Hand-over after the visit to a builder of packing machines.

They need a filter regulator lubricator unit for the compressed-air inlet of each machine: it takes out water and dirt, sets the pressure and adds oil for the cylinders. They and their dealers would take 100,000 a year. Our works cost has to stay below 15 euros.

**Fit.** Air runs left to right between G1/2 pipes on one line. The wall has two M6 screws, level, 22.5 mm apart. Room is 180 mm wide, 240 mm high and 115 mm out from the wall; mass at most 1.25 kg. Some machines run without oil. These take only the filter and regulator, held in a 30.5 mm hole in sheet up to 3 mm thick.

**Duty.** Supply up to 1.0 MPa, proof 1.5 MPa, indoors at 5 to 50 °C. The outlet must be settable from 0.1 to 0.7 MPa by hand with less than 1 Nm, show its pressure, stay put when knocked, and let excess pressure out. At 0.6 MPa they draw 1,800 L/min of free air and accept a drop of 0.1 MPa. Particles above 50 µm must be stopped.

**Daily use.** Operators want to see the water, the oil and the drip rate. The oil charge should be at least 100 mL, refilled without shutting off the air. Water must drain by itself when the supply is off, and by hand at full pressure with less than 30 N. The bowls come off without tools, but must not shake loose, and a burst bowl must not throw pieces.

**Our side.** We are a die caster and plastics moulder with a machine shop. Our dies take at most four side slides. Assembly is by hand, and we can't weld plastics.

The designer's answer:

**What 1 MPa does to a bowl, and what 180 mm allows**

Three loads govern. A bowl sealed at 56 mm is pushed down by 56² × π/4 × 1.0 = 2,460 N, and by 3,700 N at proof. The regulator's spring must balance at least 0.7 MPa on its diaphragm. And 1,800 L/min of free air at 0.6 MPa is about 4.3 L/s of compressed air, which needs passages near 80 mm² if it is to stay around 55 m/s.

Three separate modules are the obvious layout. With collars of 66.5 mm round the two bowls, a 43 mm regulator between them and two 10 mm joints, that makes 196 mm, too wide for 180. I put the regulator on top of the filter instead. Two bodies of 75 mm and a 10 mm spacer give 160 mm.

A single casting for both would save the joint, but the oil-free machines would carry a useless half. The regulator's 13 mm outlet would also lie behind the lubricator's 10 mm throat, where no slide could core it. So there are two bodies, each with G1/2 at both ends.

Cutting them from bar takes about 560 cm³ of aluminium, 1.5 kg; at 4 euros a kilogram that is 6 euros out of 15. I die-cast them in A380. Zinc casts as well but adds 4 g per cm³, so some 150 cm³ of casting would put on 600 g and break the mass limit. The die halves open up and down; four slides form the ports at the ends, and the pockets and gauge bosses in front and behind. Seats and threads get up to 0.5 mm of machining stock, and the paint is masked there. Both castings share the same block, collar and pockets, which keeps tooling and fixtures common.

**Joining the bodies**

A cast clamp in front and a cast bracket behind each carry two 20° wedges. An M4 screw at 1.2 Nm pulls with about 1,500 N; with friction of 0.15 each jaw presses each body inward with 750 / tan 28.5° = 1,380 N. Two jaws give 2,760 N, against 570 N of air pressure inside the spacer's O-ring. The bracket is the rear clamp with an arm to the wall, so it needs no further joint. Its slots are 11 x 6.5 mm, 22.5 apart.

**A bowl that can't shake loose**

The bowls must be clear, so they are polycarbonate. A thread on them would put 2,460 N into notches, in a material that dislikes notches. I let the bowl rest on a 35° cone in the rim of a glass-filled nylon guard, and the guard carries six bayonet lugs. They bear on 6 × 11 × 2 mm = 132 mm², 19 MPa. The bowl's wall sees 1.0 × 20.85 / 2.95 = 7.1 MPa. Bowl and guard snap together, as we can't weld.

A 30° twist locks the guard, and a sprung acetal latch rises into a gap of the collar. At 1 MPa friction also resists the twist, with 0.2 × 2,460 N × 30 mm = 15 Nm. At 0.1 MPa that leaves 1.5 Nm, and a hand could twist off a bowl that is still under pressure. So the collar's ledge has a recess 1 mm deep for each lug, milled with a 10 mm T-slot cutter on both bodies. Pressure seats the lugs there, and the bowl has to be lifted before it turns, at 0.1 MPa against 246 N. The ledge keeps 2.5 mm under a lug, whose 410 N bend it with 6 × 410 × 1.2 / (11 × 2.5²) = 43 MPa. The model shows the bowls as they are turned in, 1 mm above their seats. Guard and latch are the same in both modules, and the filter bowl is the oil bowl with a drain hole: one family of tools, which serves the cost.

With about 40 mm inside, 100 mL stands 80 mm high. I make the bowl 107 mm long below the rim, for 120 mL of oil.

**From dirty air to set pressure**

Air drops through twelve 45° vanes, spins, and throws its water at the wall. A baffle keeps the sump quiet. The air then passes a bought 40 µm bronze tube and rises to the poppet.

The diaphragm's working diameter is 24.4 mm, 468 mm². The main spring, 2.8 mm wire on 14.7 mm with five coils, gives 38 N/mm. Eleven turns of an M6x1 screw compress it 11.1 mm to 424 N; less 21 N of return spring that makes 0.86 MPa. The torque is 424 N × (0.6 + 1.0) mm = 0.68 Nm at friction 0.15, thread and collar together. The thread is left-handed, so that clockwise raises the pressure. The knob lifts 3 mm to turn and drops into twelve teeth to lock; one tooth is worth 0.007 MPa.

A plain poppet over a 12 mm seat would feel 113 N from the supply, shifting the outlet by 0.24 MPa. I put a 12 mm piston under it, fed with outlet pressure through a drilling, which cancels this. Excess outlet pressure lifts the relief seat off the poppet's ball end and leaves through the bonnet's vents, which lie below any panel.

A drop of 0.1 MPa frees 47 N, which opens the poppet 47 / 40.8 = 1.15 mm, or 43 mm² round the seat. That should pass the flow, with supply pressure in hand.

**Lifting oil 150 mm**

Oil must climb about 150 mm from tube end to needle, which takes 1.3 kPa. A fixed throat would give that at one flow only, so a polyurethane flap obstructs the passage and bends away as flow grows. It is moulded in one with its gasket. The needle has a 1.5° taper in a 2 mm bore: 0.02 mm of gap a turn. Drops fall through a clear dome into the throat.

For refilling, grooves in the fill plug's thread vent the bowl while six turns still hold, and the rush of air shuts a ball valve on the bowl's air supply.

**The drain**

A spring holds the drain stem open until about 0.05 MPa. Its O-ring seals at 5.6 mm, so pushing it open at 1 MPa takes 25 N.

**Making and buying**

Bowls, guards, bonnet, knobs and valve seat are injection moulded, with slides for windows and grooves. Diaphragm and flap are compression moulded. Poppet, needle and drain are turned from brass, where fits are close. The adjusting screw is cold headed and its nut sintered. I buy the gauge, filter tube, rear plug, screws, washers, balls, clips and thirteen O-rings.

**Order of assembly**

Valve seat from above; poppet, return spring, deflector, stem, filter tube and baffle from below. Then the diaphragm set, slip ring, spring, screw with nut, bonnet, panel nut and knob. The lubricator gets its flap, holder and tube from below, then nozzle, needle seat, dome and plug. The bodies are wedged together and the bowls twisted on. The gauge comes last, because its rim reaches within 1 mm of the clamp screw's axis and blocks the key.

**Check against the brief**

- Size: met. 160 of 180 mm wide, 102 of 115 mm from the wall; 218.5 of 240 mm high with the knob pulled, the drain shut and the bowls pressed into their recesses.
- Mass: met, 1.06 kg empty and about 1.17 kg with oil, of 1.25 kg allowed.
- Pipes and wall screws: met, with G1/2 on one axis and level M6 slots 22.5 mm apart. Panel: met. The M30 thread passes the 30.5 mm hole and stands 10.5 mm above the tower, enough for 3 mm of sheet and the 7.5 mm nut. The gauge ports lie 1 mm below the pipes' axis, which puts the gauge's rim 0.5 mm below the sheet; on the axis the rim would stand 0.5 mm higher than the tower, and a sheet that reaches 50 mm or more to the front would need a cutout. Filter and regulator alone: met, as their body has its own G1/2 outlet.
- Outlet 0.1 to 0.7 MPa: met by calculation, from zero to 0.86 MPa. Torque: met, 0.68 Nm calculated, below 1 Nm. Gauge, lock and relief: provided.
- 1,800 L/min: to be tested; I estimate about 2,300.
- Particles: met, 40 µm against 50.
- Oil charge: met, 120 mL against 100. Visibility: met for the drips but only in part for oil and water, since the windows end about 6 mm above the tube's mouth and hide the last oil, and the first 16 mm of water too; they must reach lower, unless the buyer finds this enough. Refilling under pressure: to be tested.
- Drain: by hand 25 N of 30, met by calculation; self-draining to be tested.
- Bowls locked: met, as the latch still stands 2 mm in the collar's gap when the lugs sit in their recesses. Off without tools: met with free space below, missed if the 240 mm are closed at the bottom, since the filter bowl must drop 40 mm to clear its baffle. Question to the buyer: is the space below open for the 100 mm or so that the oil bowl has to drop?
- 1.0 MPa, 1.5 MPa proof, 5 to 50 °C and burst containment: to be tested. I estimate up to 50 MPa at the lugs' corners at 1 MPa, so 75 MPa at proof. Creep and fatigue of the nylon at 50 °C have to be worked out before release, and the corners rounded if it falls short.
- 15 euros: not costed; material, bought parts, casting, moulding, machining, painting and hand assembly have to be added up first. Cast bodies, shared bowl parts and snap fits serve it.

Weak spots that stay open: Below about 0.04 MPa, where 100 N lift a bowl out of its recesses, it can still be twisted off, so the unit must be vented first. Has the buyer a venting shut-off valve ahead of it? If not, one must be added. The regulator can still hold pressure in the oil bowl behind it, so its knob must be turned down to zero as well. Solvents attack the bowls, so I must also ask which cleaners and compressor oils reach them; harsh ones call for another material. The diaphragm is plain rubber pulled to about 1.9 MPa, and its life is to be tested. The oil bowl must drop about 100 mm to clear its tube, unless the tube is bent. The gauge must come off before the modules can be parted.

design.py (build123d, millimetres) builds the pieces and their assembly, and ends with product, the parts list, where each made piece names the folder of its shop programs. Its other words: bodies: what moves as one, the first standing still; joins: how the copies of a body hold; joints: a tree, each at 0 in the pose drawn; after: joints that move first; holds_by: the pair that keeps a setting, or hand, or load; stops: copies that meet at the end of a range; couples: gears, screws, belts and cables; followers: pushed along until they touch; springs: their two ends; order: each copy with the way it comes from, and how far; show: about six seconds of the product at work; stands: false if it is held, hung or bolted down; mounted: what a wall, door or bench holds; set: formed after fitting; comes_out: pulls right out; bends: pressed aside as the other moves; limbs: a latch, tab or flap that bends as part of its piece; yearly: how many are made in a year; spec: the ratings, loads, sizes and flows of such a product; turn: leaves its place by turning; fills: oil, gas, sand, potting or vacuum in a vessel, not drawn. Part 1 of 2:

FILE: design.py
"""Filter-regulator and lubricator unit, G1/2. Heights are counted from the port axis; air flows toward +x."""
from functools import cache
from math import radians, sqrt, tan

from build123d import *


# Both bodies
AXIS_HEIGHT = 145
BODY_L, BLOCK, SPACER_T = 75, 30, 10
STATION = (BODY_L + SPACER_T) / 2
COLLAR_D, COLLAR_TOP, COLLAR_BOTTOM = 66.5, -12, -34.5
SEAL_D, LEAD_IN, CEILING = 56, 0.75, -16  # the bowl's seal bore
LEDGE_Z, LEDGE_D, GROOVE_D, GROOVE_H, LUGS, GAP_W, STOP_GAP = -31, 57.6, 62, 4.5, 6, 11.6, 17.8  # bayonet
RECESS, RECESS_W, RECESS_R = 1, 16.8, 5  # in the ledge under each lug: depth, width and the cutter's radius
PORT_D, PORT_PITCH, PORT_DRILL, PORT_THREAD, PORT_DEPTH = 20.96, 1.814, 19, 14.5, 17.5  # G1/2, ISO 228
POCKET_W, POCKET_H, POCKET_DEPTH, POCKET_EDGE, WEDGE = 3.5, 17, 2, 3, 20
CORNER, CORNER_D = 11.35, 4  # cored holes in the end faces, which also take the spacer's pegs
CORING = [(x, y) for x in (-20.5, 20.5) for y in (-10.3, 10.3)]
STOCK, MOUTH = 0.5, 0.25  # machining stock; chamfer beyond a thread's major diameter
SHUT_OFF, GATE_FLAT = 4, 0.4  # lean of the faces on which a mould's halves shut; depth of the flat for a gate's vestige

# Regulator
TOWER_D, TOWER_TOP = 43, 26
INLET_THREAD, INLET_DEPTH = 18.5, 19.5  # the tap runs two pitches into the cored way down, and leaves no lip
GAUGE_X, GAUGE_Z, GAUGE_FACE = 15, -1, 27  # low enough to keep the gauge's rim under a panel
GAUGE_PORT, GAUGE_PITCH, GAUGE_DRILL, GAUGE_THREAD = 13.16, 1.337, 11.8, 12.5  # G1/4, ISO 228
BONNET_THREAD, BONNET_Z, PANEL_THREAD, NECK_Z, ROOF_Z, BONNET_TOP = 36, 13.5, 30, 39, 54, 57
BONNET_TAP_Z, SHOULDER_Z, HEXAGON_Z, BEAD_D, SLIP_D, SLIP_T = 15.8, 25, 36.5, 32.8, 32.4, 1.3
PANEL_NUT_D, PANEL_NUT_H, PANEL_NUT_Z, NOTCHES = 37.5, 7.5, 28, 12
KNOB_D, KNOB_H, KNOB_SKIRT, KNOB_RIBS, KNOB_LIFT = 27.3, 27, 6.4, 22, 3
LOCK_TEETH, SQUARE, NUT_AF, NUT_HUB, NUT_L, NUT_FLANGE, NUT_TRAVEL, BACK_OFF = 12, 7, 17.6, 10.5, 9, 2.5, 11, 1
SCREW_Z, SCREW_D, SCREW_COLLAR, JOURNAL_D, SQUARE_Z, SCREW_TOP, TIP_D, WASHER_T = 51, 6, 15.5, 9.9, 6.2, 13.5, 4.2, 0.8
DIAPHRAGM_Z, RELIEF_LIFT, CHAMBER_D, PLATE_D, PLATE_T, PLATE_SEAT, SHANK_D, RELIEF_T = 12, 1.5, 28, 20, 1.5, 0.8, 8, 2
NUT_Z, SCREW_END = SCREW_Z - BACK_OFF, -BACK_OFF - NUT_L - NUT_TRAVEL
FLOOR_Z, WEB_Z, SEAT_THREAD, SEAT_BORE, OUTLET_D, OUTLET_DEPTH, STROKE = -7, -13, 18, 12, 13, 27, 2.5
POPPET_Z, POPPET_D, POPPET_HUB, FACE_T, POPPET_GROOVE, POPPET_HOLLOW, GLAND_D = -13.9, 17, 9, 1.5, -9.7, -4.2, 9.5
STEM_THREAD, STEM_FLANGE, BOSS_Z, STEM_Z, CUP_FLOOR, BAFFLE_HUB = 28, 31, -25, -27, -3, 16
VANES, VANE_ROOT, VANE_TIP, VANE_H, VANE_T = 12, 16.5, 20.4, 4, 1.6
ELEMENT_D, ELEMENT_BORE, ELEMENT_L, BAFFLE_D = 30, 24, 22, 39
BAFFLE_Z = STEM_Z - 2 - ELEMENT_L

# Lubricator
DOME_X, DOME_Z, DOME_BOSS, DOME_THREAD, DOME_H = 7.3, 17.5, 24.6, 18, 25.5
FILL_AT, FILL_Z, FILL_BOSS, FILL_THREAD, PLUG_D, PLUG_H = (-12.4, -17.5), 15.5, 16.5, 10, 15.5, 4.5
PLUG_L = 11.5
OIL_KNOB_D, OIL_KNOB_H, OIL_KNOB_Z = 13.4, 11.2, 37.6
WELL_Z, NOZZLE_Z, NOZZLE_D, NOZZLE_WIDEST, NEEDLE_SEAT_Z, METER_D, THROAT_D = 9, 6.6, 11, 3, 28, 2, 10
NEEDLE_Z, NEEDLE_THREAD, NEEDLE_PITCH, NEEDLE_GROOVE, NEEDLE_L = 27.1, 5, 0.8, 6.2, 20.2
TAPER, TAPER_L, NEEDLE_COLLAR, NEEDLE_HEAD, KNURL_D, NEEDLE_TURNS = 1.5, 4.2, 8.5, 17, 3.8, 3
NEEDLE_STOP = NEEDLE_Z + NEEDLE_COLLAR + NEEDLE_TURNS * NEEDLE_PITCH - DOME_Z
FLAP_X, FLAP_ROOT, FLAP_ROOM_X, FLAP_ROOM, HOLDER_Z, HOLDER_T = -11.2, -6.5, -6.75, (12.5, 17), -17.3, 2.5
RISERS = [(9.1, 6.5), (0, -7.5), (-9.1, 6.5)]  # y and top of three cored holes; the oil rises in the first
TUBE_D, TUBE_L = 6, 98
HOLDER_SCREWS = [(-3.5, -12.2), (-13.5, 12), (14.8, 12)]
AIR_AT, OIL_AT = (-17.2, 0), (10.2, 7.5)  # ball valves
AIR_HOLE, OIL_HOLE = (AIR_AT[0], 1.4), (DOME_X, 8.3)  # off the balls' axes, so that they stay open

# Bowls, guards, latches, drain
RIM_Z, GUARD_D, GUARD_L, GUARD_BORE, FOOT_D = -27, 56, 105, 51.2, 25
BAND_D, CONE, BARB_Z, BARB_W, CATCH = 57, 35, -5.2, 8, 0.6  # the guard's rim, its seat for the bowl and the bowl's barbs
BOWL_L, BOWL_FLOOR, BOWL_GROOVE = 107, -103, 4.3
WINDOWS, WINDOW_H, WINDOW_EDGE = (-32.2, -71.2), 30.8, 16.3
SLOT_W, SLOT_L, LATCH_W, LATCH_L, LATCH_BACK, LATCH_STEP, LATCH_TRAVEL = 11.6, 29, 10.8, 33.4, 26.8, -10, 4.2
LATCH_TOP, LATCH_SHELF, HOOK_TOP, HOOK_FACE, SPRING_Y = -4.5, -11.6, -17, 25, -28.6
DRAIN_Z, DRAIN_L, DRAIN_LIFT = RIM_Z + BOWL_FLOOR, 7, 2.5
DRAIN_FLANGE, DRAIN_CLIP, DRAIN_CONE, DRAIN_HOLE = 3, -4.2, 3.75, 9.1
DRAIN_HUB = DRAIN_L + DRAIN_FLANGE + DRAIN_LIFT

# Joint and bracket
JAW_W, JAW_H, JAW_TOP, JAW_DEPTH, JAW_SEAT, JAW_GAP, SPACER_BOSS = 20.7, 27, 12.7, 11, 7, 0.5, 18.5
BRACKET_W, BRACKET_BOTTOM, BRACKET_TOP, BRACKET_SLOTS = 41.6, 24, 39.5, 22.5
BRACKET_REACH, BRACKET_T = 25, 7  # from the bodies to the wall, and the plate's thickness

# Gauge
GAUGE_D, DIAL_D, GAUGE_NECK, GAUGE_DEPTH, DIAL_Z = 53, 46, 8, 27, 30
SCALE_ZERO, SCALE_SWEEP, POINTER_REST = 231, 270, 225
DIAL_SCREWS, STOP_PIN = [(-4, -12.3), (4, -12.3)], (-9.9, -11.5)

# Coil springs: outside, wire, fitted length, free length, active coils
MAIN_SPRING = (17.5, 2.8, NUT_Z - NUT_FLANGE - (DIAPHRAGM_Z + PLATE_SEAT + PLATE_T), 33.3, 5)
RETURN_SPRING = (6.6, 0.8, POPPET_Z + POPPET_HOLLOW - STEM_Z - CUP_FLOOR, 20, 7)
LATCH_SPRING = (3.6, 0.4, SLOT_L + LATCH_SHELF, 21.5, 13)
DRAIN_SPRING = (10, 0.6, 8, 9.2, 4)
AIR_SPRING = (2.5, 0.2, 5.1, 5.9, 7)

CUT = Mode.SUBTRACT


def slope(degrees):
    return tan(radians(degrees))


def spin(*points, on=Plane.XY, mode=Mode.ADD):
    """Revolves an outline of (radius, height) or (radius, height, corner radius) about the plane's normal."""
    with BuildSketch(Plane.XZ) as outline:
        Polygon(*[p[:2] for p in points], align=None)
        for r, z, corner in (p for p in points if len(p) == 3):
            fillet(outline.vertices().sort_by_distance((r, z, 0))[0], corner)
    add(on.location * Solid.revolve(outline.sketch.face(), 360, Axis.Z), mode=mode)


def rod(d, start, end, draft=0, at=(0, 0), on=Plane.XY, mode=Mode.ADD):
    """A round of diameter d at start, which narrows toward end by its draft."""
    spin((0, start), (d / 2, start), (d / 2 - abs(end - start) * slope(draft), end), (0, end), on=Plane(on.from_local_coords(at), on.x_dir, on.z_dir), mode=mode)


def drill(d, depth, on):
    """A drilled hole with its point, into the face that the plane lies on."""
    spin((0, 1), (d / 2, 1), (d / 2, -depth), (0, -depth - d / 2 / slope(59)), on=on, mode=CUT)


def bore(d, depth, on):
    """A thread or a seal's bore with the chamfer at its mouth, into the face that the plane lies on."""
    spin((0, 0), (d / 2 + MOUTH, 0), (d / 2, -MOUTH), (d / 2, -depth), (0, -depth), on=on, mode=CUT)


def facing(origin, normal):
    return Plane(origin, z_dir=normal)


def both_sides(out):
    """Upright planes in front and behind, facing outward."""
    return Plane.XZ.offset(out), Plane.XZ.rotated((0, 0, 180)).offset(out)


def knurl(d, teeth, height):
    """A straight moulded knurl that stands on z = 0."""
    for z, r in ((0, d / 2), (height, d / 2 - height * slope(0.6))):
        yield Pos(0, 0, z) * Face(Wire.make_polygon([Vector(r - 0.25 * (k % 2), 0).rotate(Axis.Z, 180 * k / teeth) for k in range(2 * teeth)]))


# ---------------------------------------------------------------- bodies

@cache
def make_head():
    """What both castings share: port block, bowl collar, bayonet gaps, wedge pockets and flow arrow."""
    half, side = BLOCK / 2, BLOCK / 2 * (1 - slope(1))
    with BuildPart() as head:
        with BuildSketch(Plane.YZ):
            Polygon((0, half), (-half + 1, side), (-half, side - 1), (-half, 1 - side), (-half + 1, -side), (0, -half),
                    (half - 1, -side), (half, 1 - side), (half, side - 1), (half - 1, side), align=None)
        extrude(amount=BODY_L / 2 + STOCK, both=True)
        chamfer(head.edges().group_by(Axis.X)[0] + head.edges().group_by(Axis.X)[-1], 0.8 + STOCK)
        rim = COLLAR_BOTTOM - STOCK
        spin((0, rim), (COLLAR_D / 2, rim), (COLLAR_D / 2, COLLAR_TOP - 0.6, 2), (0, COLLAR_TOP + 1.2))
        rod(SEAL_D - 0.6, rim, CEILING, 1, mode=CUT)
        with BuildSketch(Plane.XY.offset(rim)):
            with PolarLocations(SEAL_D / 2, LUGS, 30):
                Rectangle(10, GAP_W + 0.2)
            with Locations((0, SEAL_D / 2)):  # the guard's stop swings in this wider gap
                Rectangle(STOP_GAP, 10)
            Circle(GROOVE_D / 2 + 0.3, mode=Mode.INTERSECT)
        extrude(amount=LEDGE_Z + 1 - rim, taper=2, mode=CUT)
        with BuildSketch(*both_sides(half)):
            with GridLocations(BODY_L - 2 * POCKET_EDGE - POCKET_W, 0, 2, 1):
                Rectangle(POCKET_W, POCKET_H)
        extrude(amount=-POCKET_DEPTH, taper=WEDGE, mode=CUT)
        with BuildSketch(Plane.XY.offset(CEILING)):  # coring beside the ports
            with Locations(CORING):
                Rectangle(6, 4)
        extrude(amount=7, taper=4, mode=CUT)
        with BuildSketch(Plane.XY.offset(half - 0.5)):
            Polygon((-33.5, -2.8), (-26.5, 0), (-33.5, 2.8), align=None)
        extrude(amount=1.1)
    return head.part


def core_corners(way, front, rear):
    """Four cored holes in one end face; front and rear are the depths of the upper two."""
    for y, z, depth in ((-CORNER, CORNER, front), (CORNER, CORNER, rear), (-CORNER, -CORNER, 10), (CORNER, -CORNER, 10)):
        rod(CORNER_D, way * (BODY_L / 2 + STOCK), way * (BODY_L / 2 - depth), 1.3, at=(y, z), on=Plane.YZ, mode=CUT)


def machine_head(inlet=(PORT_THREAD, PORT_DEPTH)):
    """The cuts that both bodies share: end faces, G1/2 ports, seal bore and bayonet groove."""
    for way, tapped, drilled in ((-1, *inlet), (1, PORT_THREAD, PORT_DEPTH)):
        end = facing((way * BODY_L / 2, 0, 0), (way, 0, 0))
        rod(2 * BLOCK, 0, 2, on=end, mode=CUT)
        rod(PORT_DRILL, 0, -drilled, on=end, mode=CUT)
        bore(PORT_D, tapped, end)
    rod(COLLAR_D + 2, COLLAR_BOTTOM, COLLAR_BOTTOM - 1, mode=CUT)
    mouth = LEDGE_Z + GROOVE_H
    spin((0, COLLAR_BOTTOM), (LEDGE_D / 2 + LEAD_IN, COLLAR_BOTTOM), (LEDGE_D / 2, COLLAR_BOTTOM + LEAD_IN / slope(30)), (LEDGE_D / 2, LEDGE_Z),
         (GROOVE_D / 2, LEDGE_Z), (GROOVE_D / 2, mouth), (SEAL_D / 2 + LEAD_IN, mouth), (SEAL_D / 2, mouth + LEAD_IN / slope(30)),
         (SEAL_D / 2, CEILING), (19, CEILING), (19, BOSS_Z - 1), (0, BOSS_Z - 1), mode=CUT)
    with BuildSketch(Plane.XY.offset(LEDGE_Z + RECESS), mode=Mode.PRIVATE) as recesses:  # pressure seats the lugs in them; all but the one beside the stop's gap have a wall that bars the twist
        with PolarLocations(GROOVE_D / 2 + 0.15, LUGS):
            RectangleRounded(12, RECESS_W, RECESS_R, align=(Align.MAX, Align.CENTER))
    extrude(recesses.sketch, amount=2 * RECESS, both=True, mode=CUT)


def make_regulator_casting():
    with BuildPart() as casting:
        add(make_head())
        spin((0, CEILING), (TOWER_D / 2, CEILING), (TOWER_D / 2, TOWER_TOP - 0.6), (TOWER_D / 2 - 0.6, TOWER_TOP), (0, TOWER_TOP))
        with BuildSketch(Plane.XZ):  # gauge bosses
            with Locations((GAUGE_X, GAUGE_Z)):
                Circle(10.5)
                Rectangle(8, 13, align=(Align.CENTER, Align.MAX))
        extrude(amount=GAUGE_FACE, taper=1, both=True)
        rod(34, CEILING, BOSS_Z - STOCK)  # boss for the filter stem
        rod(BONNET_THREAD - 2, TOWER_TOP, BONNET_Z + STOCK, 1.5, mode=CUT)
        rod(BEAD_D - 2 * STOCK, BONNET_Z + STOCK, DIAPHRAGM_Z + STOCK, 3, mode=CUT)
        rod(CHAMBER_D, DIAPHRAGM_Z + STOCK, FLOOR_Z + STOCK, 1.5, mode=CUT)
        rod(SEAT_THREAD - 1.6, FLOOR_Z + STOCK, WEB_Z - STOCK, 2, mode=CUT)
        rod(STEM_THREAD - 2, BOSS_Z - STOCK, WEB_Z - STOCK, 1.5, mode=CUT)
        with BuildSketch(Plane.XY.offset(TOWER_TOP)):  # notch in the rim
            with Locations((0, -TOWER_D / 2 + 2)):
                Rectangle(6.7, 8)
        extrude(amount=-3.5, taper=3, mode=CUT)
        with BuildSketch(Plane.XY.offset(CEILING)):  # the inlet's way down to the bowl
            with Locations((-20.2, 0)):
                RectangleRounded(6.4, 20, 2)
        extrude(amount=25, taper=1.5, mode=CUT)
        spin((16.4, BOSS_Z - 1), (16.9, CEILING + 3.5), (19.3, CEILING + 3.5), (19.9, BOSS_Z - 1), mode=CUT)  # coring round that boss
        core_corners(-1, 11.5, 11.5)
        core_corners(1, 21, 21)
        for way, depth in ((-1, 12.5), (1, PORT_DEPTH - STOCK)):
            rod(PORT_DRILL - 0.4, STOCK, -depth, 1.2, on=facing((way * BODY_L / 2, 0, 0), (way, 0, 0)), mode=CUT)
            rod(GAUGE_DRILL - 0.5, 0, -14.5, 1.5, on=facing((GAUGE_X, way * GAUGE_FACE, GAUGE_Z), (0, way, 0)), mode=CUT)
        rod(OUTLET_D - 0.5, BODY_L / 2 - PORT_DEPTH + STOCK, CHAMBER_D / 2 + 1.5, 3, on=Plane.YZ, mode=CUT)
    return casting.part


def make_regulator_body():
    with BuildPart() as body:
        add(make_regulator_casting())
        machine_head((INLET_THREAD, INLET_DEPTH))
        rod(BONNET_THREAD - 1.5, TOWER_TOP, BONNET_Z, mode=CUT)  # the bonnet is tightened on this step, which sets the bead's squeeze
        rod(BEAD_D, BONNET_Z, DIAPHRAGM_Z, mode=CUT)
        bore(BONNET_THREAD, TOWER_TOP - BONNET_TAP_Z, Plane.XY.offset(TOWER_TOP))
        rod(CHAMBER_D - 2, DIAPHRAGM_Z, FLOOR_Z, mode=CUT)
        rod(SEAT_THREAD + 4, FLOOR_Z, FLOOR_Z - 1.2, mode=CUT)  # O-ring seat
        bore(SEAT_THREAD, FLOOR_Z - 1.2 - WEB_Z, Plane.XY.offset(FLOOR_Z - 1.2))
        rod(38, BOSS_Z - 1, BOSS_Z, mode=CUT)
        rod(STEM_THREAD - 1.5, BOSS_Z, WEB_Z, mode=CUT)
        bore(STEM_THREAD, WEB_Z - 2.5 - BOSS_Z, facing((0, 0, BOSS_Z), (0, 0, -1)))
        drill(OUTLET_D, OUTLET_DEPTH, facing((BODY_L / 2, 0, 0), (1, 0, 0)))
        for way in (-1, 1):
            boss = facing((GAUGE_X, way * GAUGE_FACE, GAUGE_Z), (0, way, 0))
            drill(GAUGE_DRILL, GAUGE_THREAD + 2.5, boss)
            bore(GAUGE_PORT, GAUGE_THREAD, boss)
            drill(3, GAUGE_FACE - 3, boss)
    return body.part


def make_lubricator_casting():
    with BuildPart() as casting:
        add(make_head())
        rod(DOME_BOSS, BLOCK / 2 - 1, DOME_Z + STOCK, at=(DOME_X, 0))
        with BuildSketch(Plane.XY.offset(CEILING + 2)):  # fill boss
            with Locations(FILL_AT):
                Circle(FILL_BOSS / 2)
                Polygon((-FILL_BOSS / 2 + 0.1, -1.2), (FILL_BOSS / 2 - 0.1, -1.2), (FILL_BOSS / 2 + 0.6, 4), (-FILL_BOSS / 2 - 0.6, 4), align=None)
        extrude(amount=BLOCK / 2 - 0.5 - CEILING - 2)
        rod(PLUG_D, BLOCK / 2 - 1, FILL_Z + STOCK, 5, at=FILL_AT)
        rod(FILL_THREAD - 1.4, FILL_Z + STOCK, 0, 1.5, at=FILL_AT, mode=CUT)
        rod(FILL_THREAD - 1.4, CEILING, 0, 1.5, at=FILL_AT, mode=CUT)
        rod(DOME_THREAD - 1.6, DOME_Z + STOCK, WELL_Z + STOCK, 2, at=(DOME_X, 0), mode=CUT)
        with BuildSketch(Plane.XY.offset(CEILING)):  # the flap's chamber
            with Locations((FLAP_ROOM_X, 0)):
                RectangleRounded(*FLAP_ROOM, 1.5)
        extrude(amount=23.3, taper=1.5, mode=CUT)
        for y, top in RISERS:
            rod(5.8, CEILING, top, 1.5, at=(DOME_X, y), mode=CUT)
        core_corners(-1, 19, 20)
        core_corners(1, 20, 20)
        with BuildPart(mode=CUT):  # port cores; the outlet's passes under the dome
            for way, depth in ((-1, 22.5), (1, 25.5)):
                rod(PORT_DRILL - 0.4, STOCK, -depth, 1.2, on=facing((way * BODY_L / 2, 0, 0), (way, 0, 0)))
            with BuildSketch(Plane.XZ):
                Polygon((11, 5), (15, 5.3), (20, 10), (11, 10), align=None)
            extrude(amount=10, both=True, mode=CUT)
            rod(THROAT_D - 0.5, 13, 2.5, 1.5, on=Plane.YZ)
    return casting.part


def make_lubricator_body():
    with BuildPart() as body:
        add(make_lubricator_casting())
        machine_head()
        rod(THROAT_D, -BODY_L / 2, BODY_L / 2, on=Plane.YZ, mode=CUT)
        dome, fill = Plane.XY.shift_origin((DOME_X, 0, 0)), Plane.XY.shift_origin((*FILL_AT, 0))
        rod(DOME_BOSS + 1, DOME_Z, DOME_Z + 1, on=dome, mode=CUT)
        rod(DOME_THREAD + 2.5, DOME_Z, DOME_Z - 0.8, on=dome, mode=CUT)  # O-ring seat
        bore(DOME_THREAD, DOME_Z - 0.8 - WELL_Z - 1.5, dome.offset(DOME_Z - 0.8))
        rod(DOME_THREAD - 1, DOME_Z, WELL_Z, on=dome, mode=CUT)
        bore(NOZZLE_D, WELL_Z - NOZZLE_Z, dome.offset(WELL_Z))  # the nozzle's seat
        rod(3, WELL_Z, 0, on=dome, mode=CUT)  # drip hole
        rod(FILL_BOSS + 6, FILL_Z, FILL_Z + 1, on=fill, mode=CUT)
        rod(FILL_THREAD + 3.8, FILL_Z, FILL_Z - 1.2, on=fill, mode=CUT)  # O-ring seat
        bore(FILL_THREAD, PLUG_L + 0.8, fill.offset(FILL_Z - 1.2))
        rod(FILL_THREAD - 1, FILL_Z, CEILING, on=fill, mode=CUT)
        drill(2.5, WELL_Z + 0.5 - CEILING, facing((*OIL_HOLE, CEILING), (0, 0, -1)))
        drill(2.5, 9, facing((*AIR_HOLE, CEILING), (0, 0, -1)))
        for at in HOLDER_SCREWS:
            drill(2.5, 9, facing((*at, CEILING), (0, 0, -1)))
            rod(3, CEILING, CEILING + 7.5, at=at, mode=CUT)
    return body.part


# ---------------------------------------------------------------- joint

def make_spacer_casting():
    with BuildPart() as spacer:
        for size in ((BLOCK - 0.6, BLOCK - 0.6), (2 * SPACER_BOSS, 10)):  # plate
            for z, draft in ((-SPACER_T / 2, 0.3), (0, 0), (SPACER_T / 2, 0.3)):
                with BuildSketch(Plane.XY.offset(z)):
                    RectangleRounded(size[0] - draft, size[1] - draft, 1.5 - draft / 2)
            loft(ruled=True)
        for face in (Plane.XY, Plane.XY.reverse()):  # bore and O-ring grooves
            spin((0, 0), (OUTLET_D / 2, 0), (7, 3), (9.3, SPACER_T / 2), (0, SPACER_T / 2), on=face, mode=CUT)
            spin((10.8, SPACER_T / 2), (10.9, 3.5), (13.4, 3.5), (13.5, SPACER_T / 2), on=face, mode=CUT)
            for corner in (-CORNER, CORNER):  # pegs
                rod(CORNER_D - 0.3, SPACER_T / 2, SPACER_T / 2 + 2, 5, at=(corner, corner), on=face)
    return spacer.part


def make_spacer():
    with BuildPart() as spacer:
        add(make_spacer_casting())
        for way in (-1, 1):
            boss = facing((way * SPACER_BOSS, 0, 0), (way, 0, 0))
            drill(3.3, 9.5, boss)
            rod(4, 0, -8, on=boss, mode=CUT)
    return spacer.part


def make_clamp(arm=None):
    """Origin on the bodies' face, z outward. The jaw stands off them by what its screw can take up."""
    inner = SPACER_T / 2 + POCKET_EDGE
    with BuildPart() as clamp:
        for z, size in ((JAW_GAP, (JAW_W, JAW_H)), (2.5, (JAW_W - 0.1, JAW_H - 0.1)), (JAW_DEPTH, (JAW_TOP, JAW_TOP))):
            with BuildSketch(Plane.XY.offset(z)):
                Rectangle(*size)
        loft(ruled=True)
        for way in (-1, 1):  # wedges
            for z, outer in ((JAW_GAP, JAW_W / 2), (JAW_GAP - POCKET_DEPTH, JAW_W / 2 - 0.1)):
                with BuildSketch(Plane.XY.offset(z)):
                    with Locations((way * (inner - z * slope(WEDGE) + outer) / 2, 0)):
                        Rectangle(outer - inner + z * slope(WEDGE), POCKET_H - 0.6 + 2 * z * slope(WEDGE))
            loft()
        if arm:
            add(arm)
        with BuildSketch(Plane.XY.offset(JAW_GAP)):  # room for the spacer's boss
            RectangleRounded(11.4, 11.4, 1)
        extrude(amount=4.4 - JAW_GAP, taper=3, mode=CUT)
        rod(8.3, JAW_DEPTH, JAW_SEAT, 3, mode=CUT)
        rod(4.8, JAW_SEAT, 3, 3, mode=CUT)
    return clamp.part


def make_bracket():
    """The rear clamp, which wedges the bodies together as the front one does, with an arm to the wall."""
    front, middle = BRACKET_REACH - BRACKET_T, (BRACKET_TOP + BRACKET_BOTTOM) / 2
    with BuildPart() as arm:
        with BuildSketch(Plane.YZ):  # the neck leans back to the wall
            Polygon((5.2, JAW_GAP), (JAW_H / 2, JAW_GAP), (BRACKET_BOTTOM - 0.5, front), (26, front), (26, BRACKET_REACH), (18, BRACKET_REACH), align=None)
        extrude(amount=JAW_W / 2, both=True)
        with BuildSketch(Plane.XY.offset(JAW_GAP)):
            Rectangle(JAW_W, 80)
        extrude(amount=BRACKET_REACH, taper=1, mode=Mode.INTERSECT)
        with BuildSketch(Plane.XY.offset(front + 1)) as plate:
            with Locations((0, middle)):
                Rectangle(BRACKET_W, BRACKET_TOP - BRACKET_BOTTOM)
            chamfer(plate.vertices(), 3.2)
        extrude(amount=BRACKET_T - 1, taper=1.5)
        extrude(plate.sketch, amount=-1, taper=45)
        with BuildSketch(Plane.XY.offset(BRACKET_REACH)):  # slots for M6 wall screws
            with Locations((-BRACKET_SLOTS / 2, middle), (BRACKET_SLOTS / 2, middle)):
                SlotOverall(11.7, 7.2)
        extrude(amount=-BRACKET_T, taper=3, mode=CUT)
    return make_clamp(arm.part)


# ---------------------------------------------------------------- regulator

def make_bonnet():  # tightened to 10 Nm
    shoulder, key, neck, roof, top = (z - BONNET_Z for z in (SHOULDER_Z, HEXAGON_Z, NECK_Z, ROOF_Z, BONNET_TOP))
    with BuildPart() as bonnet:
        spin((14.4, SLIP_T), (16.3, SLIP_T), (16.35, 0), (17.15, 0), (17.15, 3.6), (BONNET_THREAD / 2, 4.5), (BONNET_THREAD / 2, shoulder), (PANEL_THREAD / 2, shoulder, 0.5),
             (PANEL_THREAD / 2, neck - 2.5), (14, neck - 1.5), (14, neck),
             (11.35, neck), (11.35, neck + KNOB_LIFT + 0.85), (11.92, neck + KNOB_LIFT + 1.42), (11.92, neck + 4.9),  # ridge that keeps the knob on
             (11.55, neck + 6.5), (11.45, roof - 0.5), (9.5, roof - 0.5), (9.4, top), (5.1, top), (5.1, roof), (8.15, roof), (8.2, roof - 2.7), (8.2, key), (10.2, key),
             (12, key - 2, 1.5), (12.1, shoulder - 0.5), (14.3, shoulder - 3, 1.5))
        with BuildPart():  # two detents with flat ramps, over which the knob's skirt springs oval
            spin((11, neck + 0.9), (11.35, neck + 0.9), (11.6, neck + 1.2), (11.75, neck + 1.9), (11.75, neck + 2.8), (11.6, neck + 3.5), (11.35, neck + 3.8), (11, neck + 3.8))
            Box(6, PANEL_THREAD, 2 * top, mode=Mode.INTERSECT)
        stop = DIAPHRAGM_Z + PLATE_SEAT + PLATE_T + RELIEF_LIFT - BONNET_Z
        with BuildPart(mode=Mode.PRIVATE) as rib:  # stops the spring plate and guides the spring
            for z, inner, outer, wide in ((stop, 9.35, 10.3, 2.2), (5, 9.32, 15, 2.26), (key + 0.2, 9.14, 13.5, 2.66)):
                with BuildSketch(Plane.XY.offset(z)):
                    with Locations((inner, 0)):
                        Rectangle(outer - inner, wide, align=(Align.MIN, Align.CENTER))
            loft(ruled=True)
        with PolarLocations(0, 6):
            add(rib.part)
        for z, play in ((key, 0.3), (roof - 2.7, 0.15)):  # keys the nut
            with BuildSketch(Plane.XY.offset(z)) as hexagon:
                RegularPolygon(NUT_AF / 2 + play, 6, major_radius=False, rotation=30)
                fillet(hexagon.vertices(), 3.2 + play)
        loft(mode=CUT)
        with BuildSketch(Plane.XY.offset(roof - 0.5)):  # lock teeth
            with PolarLocations(10, LOCK_TEETH):
                Rectangle(2.3, 2.3)
        extrude(amount=top - roof + 0.5, taper=1)
        for side in both_sides(0):  # slots for a peg spanner; their vents lie under any panel, and open to the notch in the tower's rim
            with BuildSketch(side.offset(BONNET_THREAD / 2)):
                with Locations((0, shoulder)):
                    Rectangle(4.2, 6)
            extrude(amount=-2.4, taper=2, mode=CUT)
            rod(1.6, 16, 11, 1, at=(0, shoulder - 1.8), on=side, mode=CUT)
    return bonnet.part


def make_knob():
    r = KNOB_D / 2
    with BuildPart() as knob:
        spin((12.3, 0), (r - 0.4, 0), (r - 0.06, 0.35), (r, KNOB_SKIRT), (r - 0.2, KNOB_H, 0.6), (8, KNOB_H), (3, KNOB_H + 1, 15), (0, KNOB_H + 1),
             (0, KNOB_H - 2), (11.35, KNOB_H - 2, 0.6), (11.5, 15.4), (12.05, 14.8), (12.2, 1.7), (11.6, 1.1), (11.6, 0.7))
        with BuildPart(mode=Mode.PRIVATE) as rib:
            with BuildSketch(Plane.XY.offset(KNOB_SKIRT)):
                Rectangle(1.6, 1.4)
            extrude(amount=KNOB_H - KNOB_SKIRT - 0.1, taper=0.5)
            chamfer(rib.edges().group_by(Axis.Z)[-1].sort_by(Axis.X)[-1], 0.5)
        with PolarLocations(r - 0.4, KNOB_RIBS, 90):
            add(rib.part)
        with BuildPart(mode=Mode.PRIVATE) as lock:
            for z, wide in ((BONNET_TOP + 1.2 - KNOB_LIFT - NECK_Z, 1.6), (KNOB_H - 1.5, 1.9)):
                with BuildSketch(Plane.XY.offset(z)):
                    Rectangle(wide + 1, wide)
            loft()
        with PolarLocations(11.15, LOCK_TEETH, 180 / LOCK_TEETH):
            add(lock.part)
        with BuildSketch(Plane.XY.offset(KNOB_H - 2)):  # hub with its square
            RectangleRounded(SQUARE + 4.4, SQUARE + 4.4, 2)
        extrude(amount=BONNET_TOP + 0.3 - NECK_Z - KNOB_H + 2, taper=1)
        with BuildSketch(Plane.XY.offset(BONNET_TOP - NECK_Z)):
            Rectangle(SQUARE + 0.4, SQUARE + 0.4)
        extrude(amount=NECK_Z + KNOB_H - 1 - BONNET_TOP, taper=0.6, mode=CUT)
    return knob.part


def make_panel_nut():
    with BuildPart() as nut:
        spin((PANEL_THREAD / 2, 0), (PANEL_NUT_D / 2 + 0.05, 0), (PANEL_NUT_D / 2 - 0.05, PANEL_NUT_H, 0.3), (PANEL_THREAD / 2, PANEL_NUT_H))
        with BuildSketch(Plane.XY.offset(PANEL_NUT_H)):
            with PolarLocations(PANEL_NUT_D / 2, NOTCHES):
                Rectangle(2.6, 3.6)
        extrude(amount=-4.8, taper=1, mode=CUT)
    return nut.part


def make_adjusting_screw(tail=None):  # M6 left hand; with tail: as turned, before its tip is riveted over the nut's stop washer
    under = SCREW_END - WASHER_T
    tip = [(0, under - tail), (TIP_D / 2, under - tail)] if tail else [(0, under - 1.2), (3.2, under - 1.2, 0.6), (3.2, under), (TIP_D / 2, under)]
    with BuildPart() as screw:
        spin(*tip, (TIP_D / 2, SCREW_END), (SCREW_D / 2, SCREW_END), (SCREW_D / 2, -1), (2.65, -1), (2.65, 0), (SCREW_COLLAR / 2, 0, 0.3), (SCREW_COLLAR / 2, 2, 0.3), (JOURNAL_D / 2, 2), (JOURNAL_D / 2, SQUARE_Z), (0, SQUARE_Z))
        with BuildSketch(Plane.XY.offset(SQUARE_Z)):
            Rectangle(SQUARE, SQUARE)
        extrude(amount=SCREW_TOP - SQUARE_Z)
    return screw.part


def make_adjusting_nut(hole=SCREW_D):
    with BuildPart() as nut:
        with BuildSketch() as flange:
            RegularPolygon(NUT_AF / 2, 6, major_radius=False)
            fillet(flange.vertices(), 3.5)
        extrude(amount=-NUT_FLANGE)
        rod(NUT_HUB, -NUT_FLANGE, -NUT_L)
        spin((0, 0), (3.6, 0), (3.4, -1.5), (hole / 2, -1.5), (hole / 2, -NUT_L), (0, -NUT_L), mode=CUT)
    return nut.part


def make_diaphragm():  # beads at both edges
    with BuildPart() as diaphragm:
        spin((5, -0.6, 0.3), (6.4, -0.6, 0.3), (6.5, 0), (10.9, 0, 1.2), (12.2, 1.9, 0.5), (13.5, 0, 1.2), (16.2, 0), (16.2, 1.85, 0.5), (15, 1.85, 0.5), (15, 1), (13.9, 1, 0.3),
             (12.2, 3.5, 1.4), (10.5, 1, 0.3), (5, 1))
    return diaphragm.part


def make_relief_seat(tail=None):  # its shoulder sets the diaphragm's nip; with tail: as moulded, before its rim is staked
    top = PLATE_SEAT + PLATE_T
    rim = [(SHANK_D / 2, top + tail), (2.5, top + tail)] if tail else [(SHANK_D / 2, top), (5.2, top), (5.2, top + 1.2, 0.6), (2.5, top + 1.2)]
    with BuildPart() as seat:
        spin((1.8, -RELIEF_T), (9, -RELIEF_T), (9, 0), (6.8, 0), (6.7, -0.6), (4.85, -0.6), (4.8, PLATE_SEAT), (SHANK_D / 2, PLATE_SEAT), *rim, (2.4, 0.3, 0.6), (0.75, 0.3), (0.75, -0.95))
    return seat.part


def make_ring(outside, bore, height):
    with BuildPart() as ring:
        with BuildSketch():
            Circle(outside / 2)
            Circle(bore / 2, mode=CUT)
        extrude(amount=height)
    return ring.part


def make_spring_plate():
    return make_ring(PLATE_D, SHANK_D + 0.1, PLATE_T)


def make_slip_ring():  # its lip stands inside the diaphragm's bead
    with BuildPart() as ring:
        spin((CHAMBER_D / 2, SLIP_T), (CHAMBER_D / 2, -0.55, 0.4), (14.8, -0.55), (14.85, 0), (SLIP_D / 2, 0), (SLIP_D / 2, SLIP_T))
        split(bisect_by=Plane.YZ.offset(SLIP_D / 2 - GATE_FLAT), keep=Keep.BOTTOM)  # a flat outside the bead's crown keeps the gate clear of the bonnet
    return ring.part


def make_valve_seat():
    top, web = DIAPHRAGM_Z - RELIEF_T - STROKE - FLOOR_Z, WEB_Z - FLOOR_Z
    with BuildPart() as seat:
        spin((SEAT_BORE / 2, web - 1), (6.5, web - 1), (7.4, web), (SEAT_THREAD / 2 - 0.5, web), (SEAT_THREAD / 2, web + 0.5), (SEAT_THREAD / 2, 0), (12, 0), (12, 1.8), (SEAT_BORE / 2 - 0.1, 2.4))
        spin((2.1, top), (13, top), (13, top - 1.6), (2.1, top - 2.6))  # guides the poppet, stops and shields the diaphragm
        with BuildSketch(Plane.XY.offset(1)):
            with GridLocations(15.8, 0, 2, 1):  # pillars, 4 from the wall, so that the outlet is free however they stand
                Ellipse(1.7, 4)
        extrude(amount=top - 2)
        for y in (-10, 10):  # for a pin spanner; they also pass the outlet pressure
            rod(2.5, top, top - 3, 1, at=(0, y), mode=CUT)
    return seat.part


def make_poppet():
    ball, piston = DIAPHRAGM_Z - 0.2 - 2 * sqrt(2) - POPPET_Z, SEAT_BORE / 2 - 0.15
    with BuildPart() as poppet:
        spin((0, ball), (2, ball), (2, 18), (3, 17), (3, 0), (POPPET_HUB / 2, 0), (POPPET_HUB / 2, -FACE_T), (POPPET_D / 2, -FACE_T), (POPPET_D / 2, -3.2),
             (piston, -3.2), (piston, POPPET_GROOVE + 2), (GLAND_D / 2, POPPET_GROOVE + 2), (GLAND_D / 2, POPPET_GROOVE), (piston, POPPET_GROOVE), (piston, -11.3), (piston - 0.4, -11.7),
             (3.5, -11.7), (3.5, POPPET_HOLLOW), (0, POPPET_HOLLOW))
        with Locations((0, 0, ball)):  # a ball end seals in the relief seat however that tilts
            Sphere(2, arc_size1=0, align=None)
        drill(2, 8.2, facing((0, 0, POPPET_HOLLOW), (0, 0, -1)))  # balance drilling
        rod(1.5, -4, 4, at=(0, 3), on=Plane.YZ, mode=CUT)
    return poppet.part


def make_poppet_face():
    return make_ring(POPPET_D - 0.6, POPPET_HUB, -FACE_T)


def make_filter_stem():
    with BuildPart() as stem:
        spin((11.75, -2), (STEM_FLANGE / 2, -2), (STEM_FLANGE / 2, 0), (STEM_THREAD / 2, 0), (STEM_THREAD / 2, 7.7), (STEM_THREAD / 2 - 0.8, 8.5), (11.87, 8.5))
        split(bisect_by=Plane.YZ.offset(STEM_FLANGE / 2 - GATE_FLAT), keep=Keep.BOTTOM)  # a flat on the flange keeps the gate clear of the deflector
        spin((0, CUP_FLOOR), (SEAT_BORE / 2, CUP_FLOOR, 0.8), (SEAT_BORE / 2 + 0.09, 6.5), (6.4, 7), (7.8, 7), (7.9, -2), (7.85, CUP_FLOOR - 2),
             (4.15, CUP_FLOOR - 2, 1), (4, BAFFLE_HUB - 29), (4, -30), (2.1, -30), (1.85, CUP_FLOOR - 2.5), (0, CUP_FLOOR - 2.5))
        with BuildSketch(Plane.XY.offset(-2)):  # ribs; their lower ends take a slotted key, and centre the element
            with PolarLocations(9.75, 4):
                Rectangle(4.3, 1.8)
        extrude(amount=-2.5, taper=1)
        with BuildSketch(Plane.XY.offset(-2)):
            with PolarLocations(9.9, 4):
                Rectangle(5, 1.8)
        extrude(amount=7, taper=1)
    return stem.part


def make_deflector():
    edge = (VANE_H + VANE_T) / 2
    with BuildPart() as deflector:
        spin((STEM_THREAD / 2 + 0.1, 0), (15.7, 0), (15.8, -VANE_H), (17.3, -VANE_H), (17.2, 2), (STEM_THREAD / 2 + 0.1, 2))
        with BuildPart(mode=Mode.PRIVATE) as vane:  # slanted 45 degrees
            with BuildSketch(Plane.YZ.offset(VANE_ROOT)):
                Polygon((-edge, -VANE_H), (VANE_T - edge, -VANE_H), (edge, 0), (edge - VANE_T, 0), align=None)
            extrude(amount=VANE_TIP - VANE_ROOT)
        with PolarLocations(0, VANES, 180 / VANES):
            add(vane.part)
    return deflector.part


def make_element():
    return make_ring(ELEMENT_D, ELEMENT_BORE, ELEMENT_L)


def make_baffle():
    with BuildPart() as baffle:
        spin((4, BAFFLE_HUB - 6), (6, BAFFLE_HUB - 6), (6.2, 0, 0.8), (10.3, 0, 0.5), (10.4, 1.5), (11.8, 1.5), (11.9, 0), (15.5, 0), (BAFFLE_D / 2, -1.6), (BAFFLE_D / 2, -3), (18, -3), (15, -2),
             (6.2, -2), (6.1, -6), (4, -6))
        with BuildSketch(Plane.XY.offset(-2)):  # finger wings
            with PolarLocations(9.5, 2):
                Rectangle(8, 1.4)
        extrude(amount=-4, taper=1)
    return baffle.part


# ---------------------------------------------------------------- bowls

def on_cone(r):
    """The point at this radius on the cone by which the guard carries the bowl."""
    return r, (r - SEAL_D / 2 + 0.1) * slope(CONE)


def make_oil_bowl():
    rim, groove, barb = SEAL_D / 2 - 0.1, SEAL_D / 2 - 1.65, GUARD_BORE / 2 + CATCH
    with BuildPart() as bowl:
        spin((24.1, 9.5), (rim - 0.5, 9.5), (rim, 8.6), (rim, BOWL_GROOVE + 2.7), (groove, BOWL_GROOVE + 2.7, 0.4), (groove, BOWL_GROOVE, 0.4), (rim, BOWL_GROOVE), (rim, 0),
             (*on_cone(24.8), 3), (23.8, -14, 30), (22.45, -92, 12), (FOOT_D / 2, -102.3, 2), (FOOT_D / 2 - 0.1, -BOWL_L, 2.5), (0, -BOWL_L),
             (0, BOWL_FLOOR), (8.3, BOWL_FLOOR, 1.5), (19.25, -90.5, 10), (21.1, -2, 10), (24, 5, 3))  # conical floor
        with BuildPart():  # two barbs snap into the guard and turn with it; squeezing the guard's sides frees them
            spin((24, BARB_Z), (barb, BARB_Z), (barb, BARB_Z - 0.3), (barb - 0.8, BARB_Z - 1.9), (24, BARB_Z - 2.1))
            Box(BARB_W, GUARD_D, GUARD_D, mode=Mode.INTERSECT)
    return bowl.part


def make_filter_bowl():
    with BuildPart() as bowl:
        add(make_oil_bowl())
        spin((0, BOWL_FLOOR), (6.6, BOWL_FLOOR), (6.2, BOWL_FLOOR - 0.6), (6.2, BOWL_FLOOR - 2.3), (5.15, BOWL_FLOOR - 2.3), (5.15, -BOWL_L), (0, -BOWL_L), mode=CUT)  # for the drain
    return bowl.part


def guard_inside():
    """The room in the guard, with the flats on which the latch's hooks run."""
    with BuildPart(mode=Mode.PRIVATE) as room:
        spin((0, 0), on_cone(SEAL_D / 2 - 0.1), (*on_cone(GUARD_BORE / 2), 1), (GUARD_BORE / 2 - 0.9, 2.5 - GUARD_L, 4.5), (FOOT_D / 2 + 0.3, 2.5 - GUARD_L), (FOOT_D / 2 + 0.3, -GUARD_L), (0, -GUARD_L))
        with BuildSketch():
            RectangleRounded(17, HOOK_FACE + 0.4, 2, align=(Align.CENTER, Align.MAX))
        extrude(amount=-SLOT_L, taper=0.55)
    return room.part


def make_guard():
    r, lugs, stop, floor = GUARD_D / 2, LEDGE_Z - RIM_Z, 0.2 - STOP_GAP / 2, Plane.XZ.offset(LATCH_BACK - 0.1)
    with BuildPart() as guard:
        spin((0, 0), (BAND_D / 2 - 0.05, 0), (BAND_D / 2, lugs), (r, COLLAR_BOTTOM - RIM_Z), (r, -GUARD_L, 7), (0, -GUARD_L))
        with BuildSketch(Plane.XY.offset(lugs)):  # bayonet lugs
            with PolarLocations(r + 1, LUGS):
                Rectangle(5, GAP_W - 0.6)
            Circle(GROOVE_D / 2 - 0.2, mode=Mode.INTERSECT)
        extrude(amount=-lugs, taper=1)
        with BuildSketch(Plane.XY.offset(lugs)):  # stops the twist at the locked and at the free place
            Polygon((stop, 26), (stop + 3.6, 26), (stop + 1.4, 29.8), (stop + 0.05, 29.4), align=None)
        extrude(amount=-3)
        for out, top, wide, long, end in ((26.2, 7.3, 9.6, 12.3, 0.2), (30.4, 6.3, 6.3, 5.4, 0)):  # bezel round the latch
            with BuildSketch(Plane.XZ.offset(out)):
                with BuildLine():
                    Polyline((wide, -27.6), (top, LATCH_STEP + end), (-top, LATCH_STEP + end), (-wide, -27.6))
                    EllipticalCenterArc((0, -27.6), wide, long, start_angle=180, arc_size=180)
                make_face()
        loft()
        with BuildPart(mode=Mode.PRIVATE) as windows:
            diagonal = Plane((0, 0, 0), (1, 1, 0), (1, -1, 0))
            with BuildSketch(diagonal.offset(20)):  # sunk frame
                with Locations((-1.5, sum(WINDOWS) / 2)):
                    RectangleRounded(12.5, WINDOWS[0] - WINDOWS[1] + WINDOW_H + 3.2, 1.2)
            extrude(amount=10)
            rod(GUARD_D - 1.6, 0, -GUARD_L, mode=CUT)
            for z in WINDOWS:
                for out, flare in ((24, -0.6), (29, 1.2)):
                    with BuildSketch(diagonal.offset(out)):
                        with Locations((-1.5, z)):
                            Rectangle(10.2 + flare, WINDOW_H + 2 * flare)
                loft()
            split(bisect_by=Plane((WINDOW_EDGE, -22, 0), z_dir=(1, -slope(1.5), 0)))
            mirror(about=Plane.YZ)
            mirror(about=Plane.XZ)
        add(windows.part, mode=CUT)
        add(guard_inside(), mode=CUT)
        with BuildSketch(floor):  # the latch's pocket, closed at the top
            with Locations((0, LATCH_TOP)):
                Rectangle(SLOT_W - 0.2, SLOT_L + LATCH_TOP, align=(Align.CENTER, Align.MAX))
        extrude(amount=5, taper=-1, mode=CUT)
        with BuildSketch(floor):  # ribs beside the spring
            with Locations((-2.65, -SLOT_L - 0.5), (2.65, -SLOT_L - 0.5)):
                Rectangle(1.3, 12.5, align=(Align.CENTER, Align.MIN))
        extrude(amount=2.2, taper=1)
        with BuildSketch(floor):  # slits for the latch's hooks
            with Locations((-4.5, HOOK_TOP + 0.4), (4.5, HOOK_TOP + 0.4)):
                Rectangle(2.2, SLOT_L + HOOK_TOP + 0.3, align=(Align.CENTER, Align.MAX))
        extrude(amount=-3, taper=1, mode=CUT)
        with BuildSketch(*both_sides(24)):  # eyes for the bowl's barbs, with the lift off the cone that lets the rim spring oval
            with Locations((0, BARB_Z + CATCH)):
                RectangleRounded(BARB_W + 0.5, 2.9, 0.5, align=(Align.CENTER, Align.MAX))
        extrude(amount=5, taper=-0.6, mode=CUT)
    return guard.part


def make_latch():
    """Origin on its back at the guard's rim, y up, z outward."""
    foot, face, hook, side = LATCH_TRAVEL - SLOT_L, 5.8, HOOK_FACE - LATCH_BACK, LATCH_W / 2
    lean, tip = slope(SHUT_OFF), hook - 1.2
    with BuildPart() as latch:
        with BuildSketch(Plane.YZ):
            Polygon((LATCH_TOP, 0), (LATCH_TOP, 3.1), (LATCH_STEP, 3.1), (LATCH_STEP, face), (-LATCH_L, face), (-LATCH_L, 3.8), (foot, 3.8), (foot + 3.8 * lean, 0), align=None)
        extrude(amount=LATCH_W, both=True)
        with BuildSketch():
            with Locations((0, 10 - LATCH_L / 2 - 0.1)):
                SlotOverall(LATCH_L + 20, LATCH_W, rotation=90)
        extrude(amount=face, taper=0.7, mode=Mode.INTERSECT)
        with BuildSketch():  # spring room
            with Locations((0, LATCH_SHELF)):
                Rectangle(LATCH_W - 2.4, SLOT_L + LATCH_SHELF - 2, align=(Align.CENTER, Align.MAX))
        extrude(amount=3.9, taper=0.7, mode=CUT)
        with BuildPart():  # two hooks snap behind the guard's wall and keep the latch in it
            with BuildSketch(Plane.XZ.offset(-HOOK_TOP)):
                Polygon((side - 1.2, 0), (side - 1.15, tip), (side + 0.1, tip), (side + 0.8, hook - 0.2), (side + 0.8, hook), (side, hook), (side, 0), align=None)
                mirror(about=Plane.YZ)
            extrude(amount=HOOK_TOP - foot)
            with BuildSketch(Plane.YZ):  # their ends lean, as the foot does
                Polygon((foot, 3.8), (foot + (3.8 - tip) * lean, tip), (HOOK_TOP + tip * lean, tip), (HOOK_TOP, 0), align=None)
            extrude(amount=LATCH_W, both=True, mode=Mode.INTERSECT)
        with BuildSketch(Plane.XY.offset(face)):  # thumb dish and arrows
            with Locations((0, -15.7)):
                Circle(4.15)
            with Locations((0, -24.2)):
                with PolarLocations(1.5, 2):
                    RegularPolygon(1.6, 3)
        extrude(amount=-0.3, mode=CUT)
    return latch.part

def make_drain_body():
    with BuildPart() as body:
        spin((2.55, -DRAIN_L), (4.7, -DRAIN_L), (5, 0.3 - DRAIN_L), (5, DRAIN_CLIP - 1.1), (4.8, DRAIN_CLIP - 1.1), (4.8, DRAIN_CLIP), (5, DRAIN_CLIP), (5, 0), (7.5, 0), (7.5, DRAIN_FLANGE),
             (DRAIN_CONE, DRAIN_FLANGE), (2.55, DRAIN_FLANGE + 2.55 - DRAIN_CONE))
    return body.part


BARBS = [p for k in range(3) for p in ((2.1, 2.2 * k - 8), (2.5, 2.2 * k - 6.5), (2.5, 2.2 * k - 6.3))]


def make_drain_stem():  # barb for hose of 4 bore; its seal is 5.6 across, so that 25 N open it at 1 MPa
    head = DRAIN_L + DRAIN_FLANGE + DRAIN_SPRING[2]
    with BuildPart() as stem:
        spin((0, -8), *BARBS, (2.5, -0.75), (2, -0.75), (2, 0), (2.5, 0), (2.5, DRAIN_HUB - 1.55), (1.5, DRAIN_HUB - 1.55), (1.5, DRAIN_HUB), (4.1, DRAIN_HUB), (4.1, head),
             (5.4, head), (5.4, head + 1.2), (0, head + 1.2))
        drill(2.5, DRAIN_HOLE + 8.5, facing((0, 0, -8), (0, 0, -1)))
        rod(2, -3, 3, at=(0, DRAIN_HOLE), on=Plane.YZ, mode=CUT)
    return stem.part


# ---------------------------------------------------------------- lubricator

def holder_outline(hole):
    with BuildSketch(mode=Mode.PRIVATE) as outline:
        with Locations((-3.5, 0)):
            RectangleRounded(36.5, 31, 8)
        with Locations(HOLDER_SCREWS[-1]):
            Circle(4.5)
        with Locations(FILL_AT):
            Circle(FILL_THREAD / 2, mode=CUT)
        with Locations(HOLDER_SCREWS):
            Circle(hole / 2, mode=CUT)
    return outline.sketch


def make_flow_flap():  # gasket and flap in one
    with BuildPart() as flap:
        extrude(holder_outline(5.3), amount=1.2)
        with BuildSketch():  # sealing lands
            with Locations((FLAP_ROOM_X, 0)):
                RectangleRounded(FLAP_ROOM[0] + 2, FLAP_ROOM[1] + 2, 2.5)
            with Locations(AIR_AT):
                Circle(3.4)
            with Locations((8.6, 8.4)):
                Circle(5.5)
            add(holder_outline(5.3), mode=Mode.INTERSECT)
        extrude(amount=1.6)
        with BuildSketch(Plane.YZ.offset(FLAP_X)):  # it presses on the chamber's wall
            Rectangle(THROAT_D + 2, 23, align=(Align.CENTER, Align.MIN))
            with Locations((0, 23)):
                Rectangle(2, 6, mode=CUT)  # aims a small flow at the drip hole
        extrude(amount=-1.5)
        with BuildSketch():
            with Locations((FLAP_X + 1.1, 0)):
                Rectangle(2.2, 9.4)
            with Locations(AIR_AT, OIL_AT):
                Circle(2.3)
        extrude(amount=1.6, mode=CUT)
    return flap.part


def make_flap_holder():
    air, oil = Plane.XY.shift_origin((*AIR_AT, 0)), Plane.XY.shift_origin((*OIL_AT, 0))
    with BuildPart() as holder:
        extrude(holder_outline(3.3), amount=-HOLDER_T)
        with BuildSketch():  # collars that take the screws' force
            with Locations(HOLDER_SCREWS):
                Circle(2.6)
                Circle(1.65, mode=CUT)
        extrude(amount=CEILING - HOLDER_Z)
        for ribs, size in (([(-2, -3.2), (-2, 3.2)], (30, 1.6)), ([(-8.5, 0), (1.5, 0)], (1.6, 26))):
            with BuildSketch(Plane.XY.offset(-HOLDER_T)):
                with Locations(ribs):
                    Rectangle(*size)
            extrude(amount=-4.5, taper=1)
        with BuildSketch():  # the flap bends over this rib
            with Locations((FLAP_X + 1, 0)):
                Rectangle(2, 9)
        extrude(amount=FLAP_ROOT - HOLDER_Z, taper=0.6)
        rod(7.4, -HOLDER_T, -9, 4, on=air)
        spin((0, 0), (2.17, 0), (2.14, -3.35), (1.5, -4), (1.45, -7.5), (1, -7.5), (1, -9), (0, -9), on=air, mode=CUT)  # the gap round the ball is the narrowest place, so that a rush of air shuts it
        with Locations((AIR_AT[0] - 1.5, AIR_AT[1], -3.5)):  # bleed notch: refills the bowl once the plug is back, which frees the ball
            Box(0.8, 0.4, 2, mode=CUT)
        spin((0, -HOLDER_T), (3.3, -HOLDER_T), (3.2, -5), (2.15, -5), (2.15, -8.3), (2.35, -8.5), (1.95, -12), (0, -12), on=oil)  # barbed for the tube
        spin((0, 0), (1.95, 0), (1.9, -2.6), (1.05, -3.45), (0.95, -12), (0, -12), on=oil, mode=CUT)
    return holder.part


def make_pickup_tube():
    return make_ring(TUBE_D, TUBE_D - 2, TUBE_L)


def make_sight_dome():  # the needle goes in from below, and its collar stops under the thread
    with BuildPart() as dome:
        spin((6.3, -5.5), (DOME_THREAD / 2 - 0.5, -5.5), (DOME_THREAD / 2, -5), (DOME_THREAD / 2, 0), (10.75, 0), (10.75, 1.2), (8.15, 2.5), (8, 11.8), (5.6, 14.5), (5.2, 19), (5.1, DOME_H),
             (NEEDLE_THREAD / 2, DOME_H), (NEEDLE_THREAD / 2, NEEDLE_STOP), (3.03, NEEDLE_STOP), (3.09, 14.8), (3.35, 14.3), (4.1, 14.3), (4.2, 12.8), (6.1, 10.7))
    return dome.part


def make_drip_nozzle():  # stands on the body and carries the needle seat; both its O-rings seal radially
    top, r = NEEDLE_SEAT_Z - NOZZLE_Z, NOZZLE_D / 2
    spigot, lead = r - 0.8, 0.7
    lead_in = (spigot - lead * slope(20), 0, 0.15), (spigot, lead, 0.5)  # for its O-ring, 20 degrees with round edges to ISO 3601-2
    with BuildPart() as nozzle:
        spin((3.65, 0), *lead_in, (spigot, 1.5), (r - 0.12, 1.5), (r - 0.1, NOZZLE_WIDEST), (5.2, top - 2.8), (3.6, top), (2.57, top), (2.55, top - 1.4), (1.87, top - 1.4), (1.85, top - 2.1), (0.65, top - 2.1),
             (0.6, top - 6.3), (1.65, top - 6.3), (1.8, top - 3.3), (2.9, top - 3.3), (3.48, top - 4))
    return nozzle.part


def make_needle_seat():
    with BuildPart() as seat:
        spin((METER_D / 2, -2), (1.75, -2), (1.75, 0), (3.5, 0), (3.5, 3.5), (2, 3.5), (2, 2.5), (METER_D / 2, 2.5))
        with Locations((0, 0, 3.5)):  # lets the oil in
            Box(1.5, 8, 2, mode=CUT)
    return seat.part
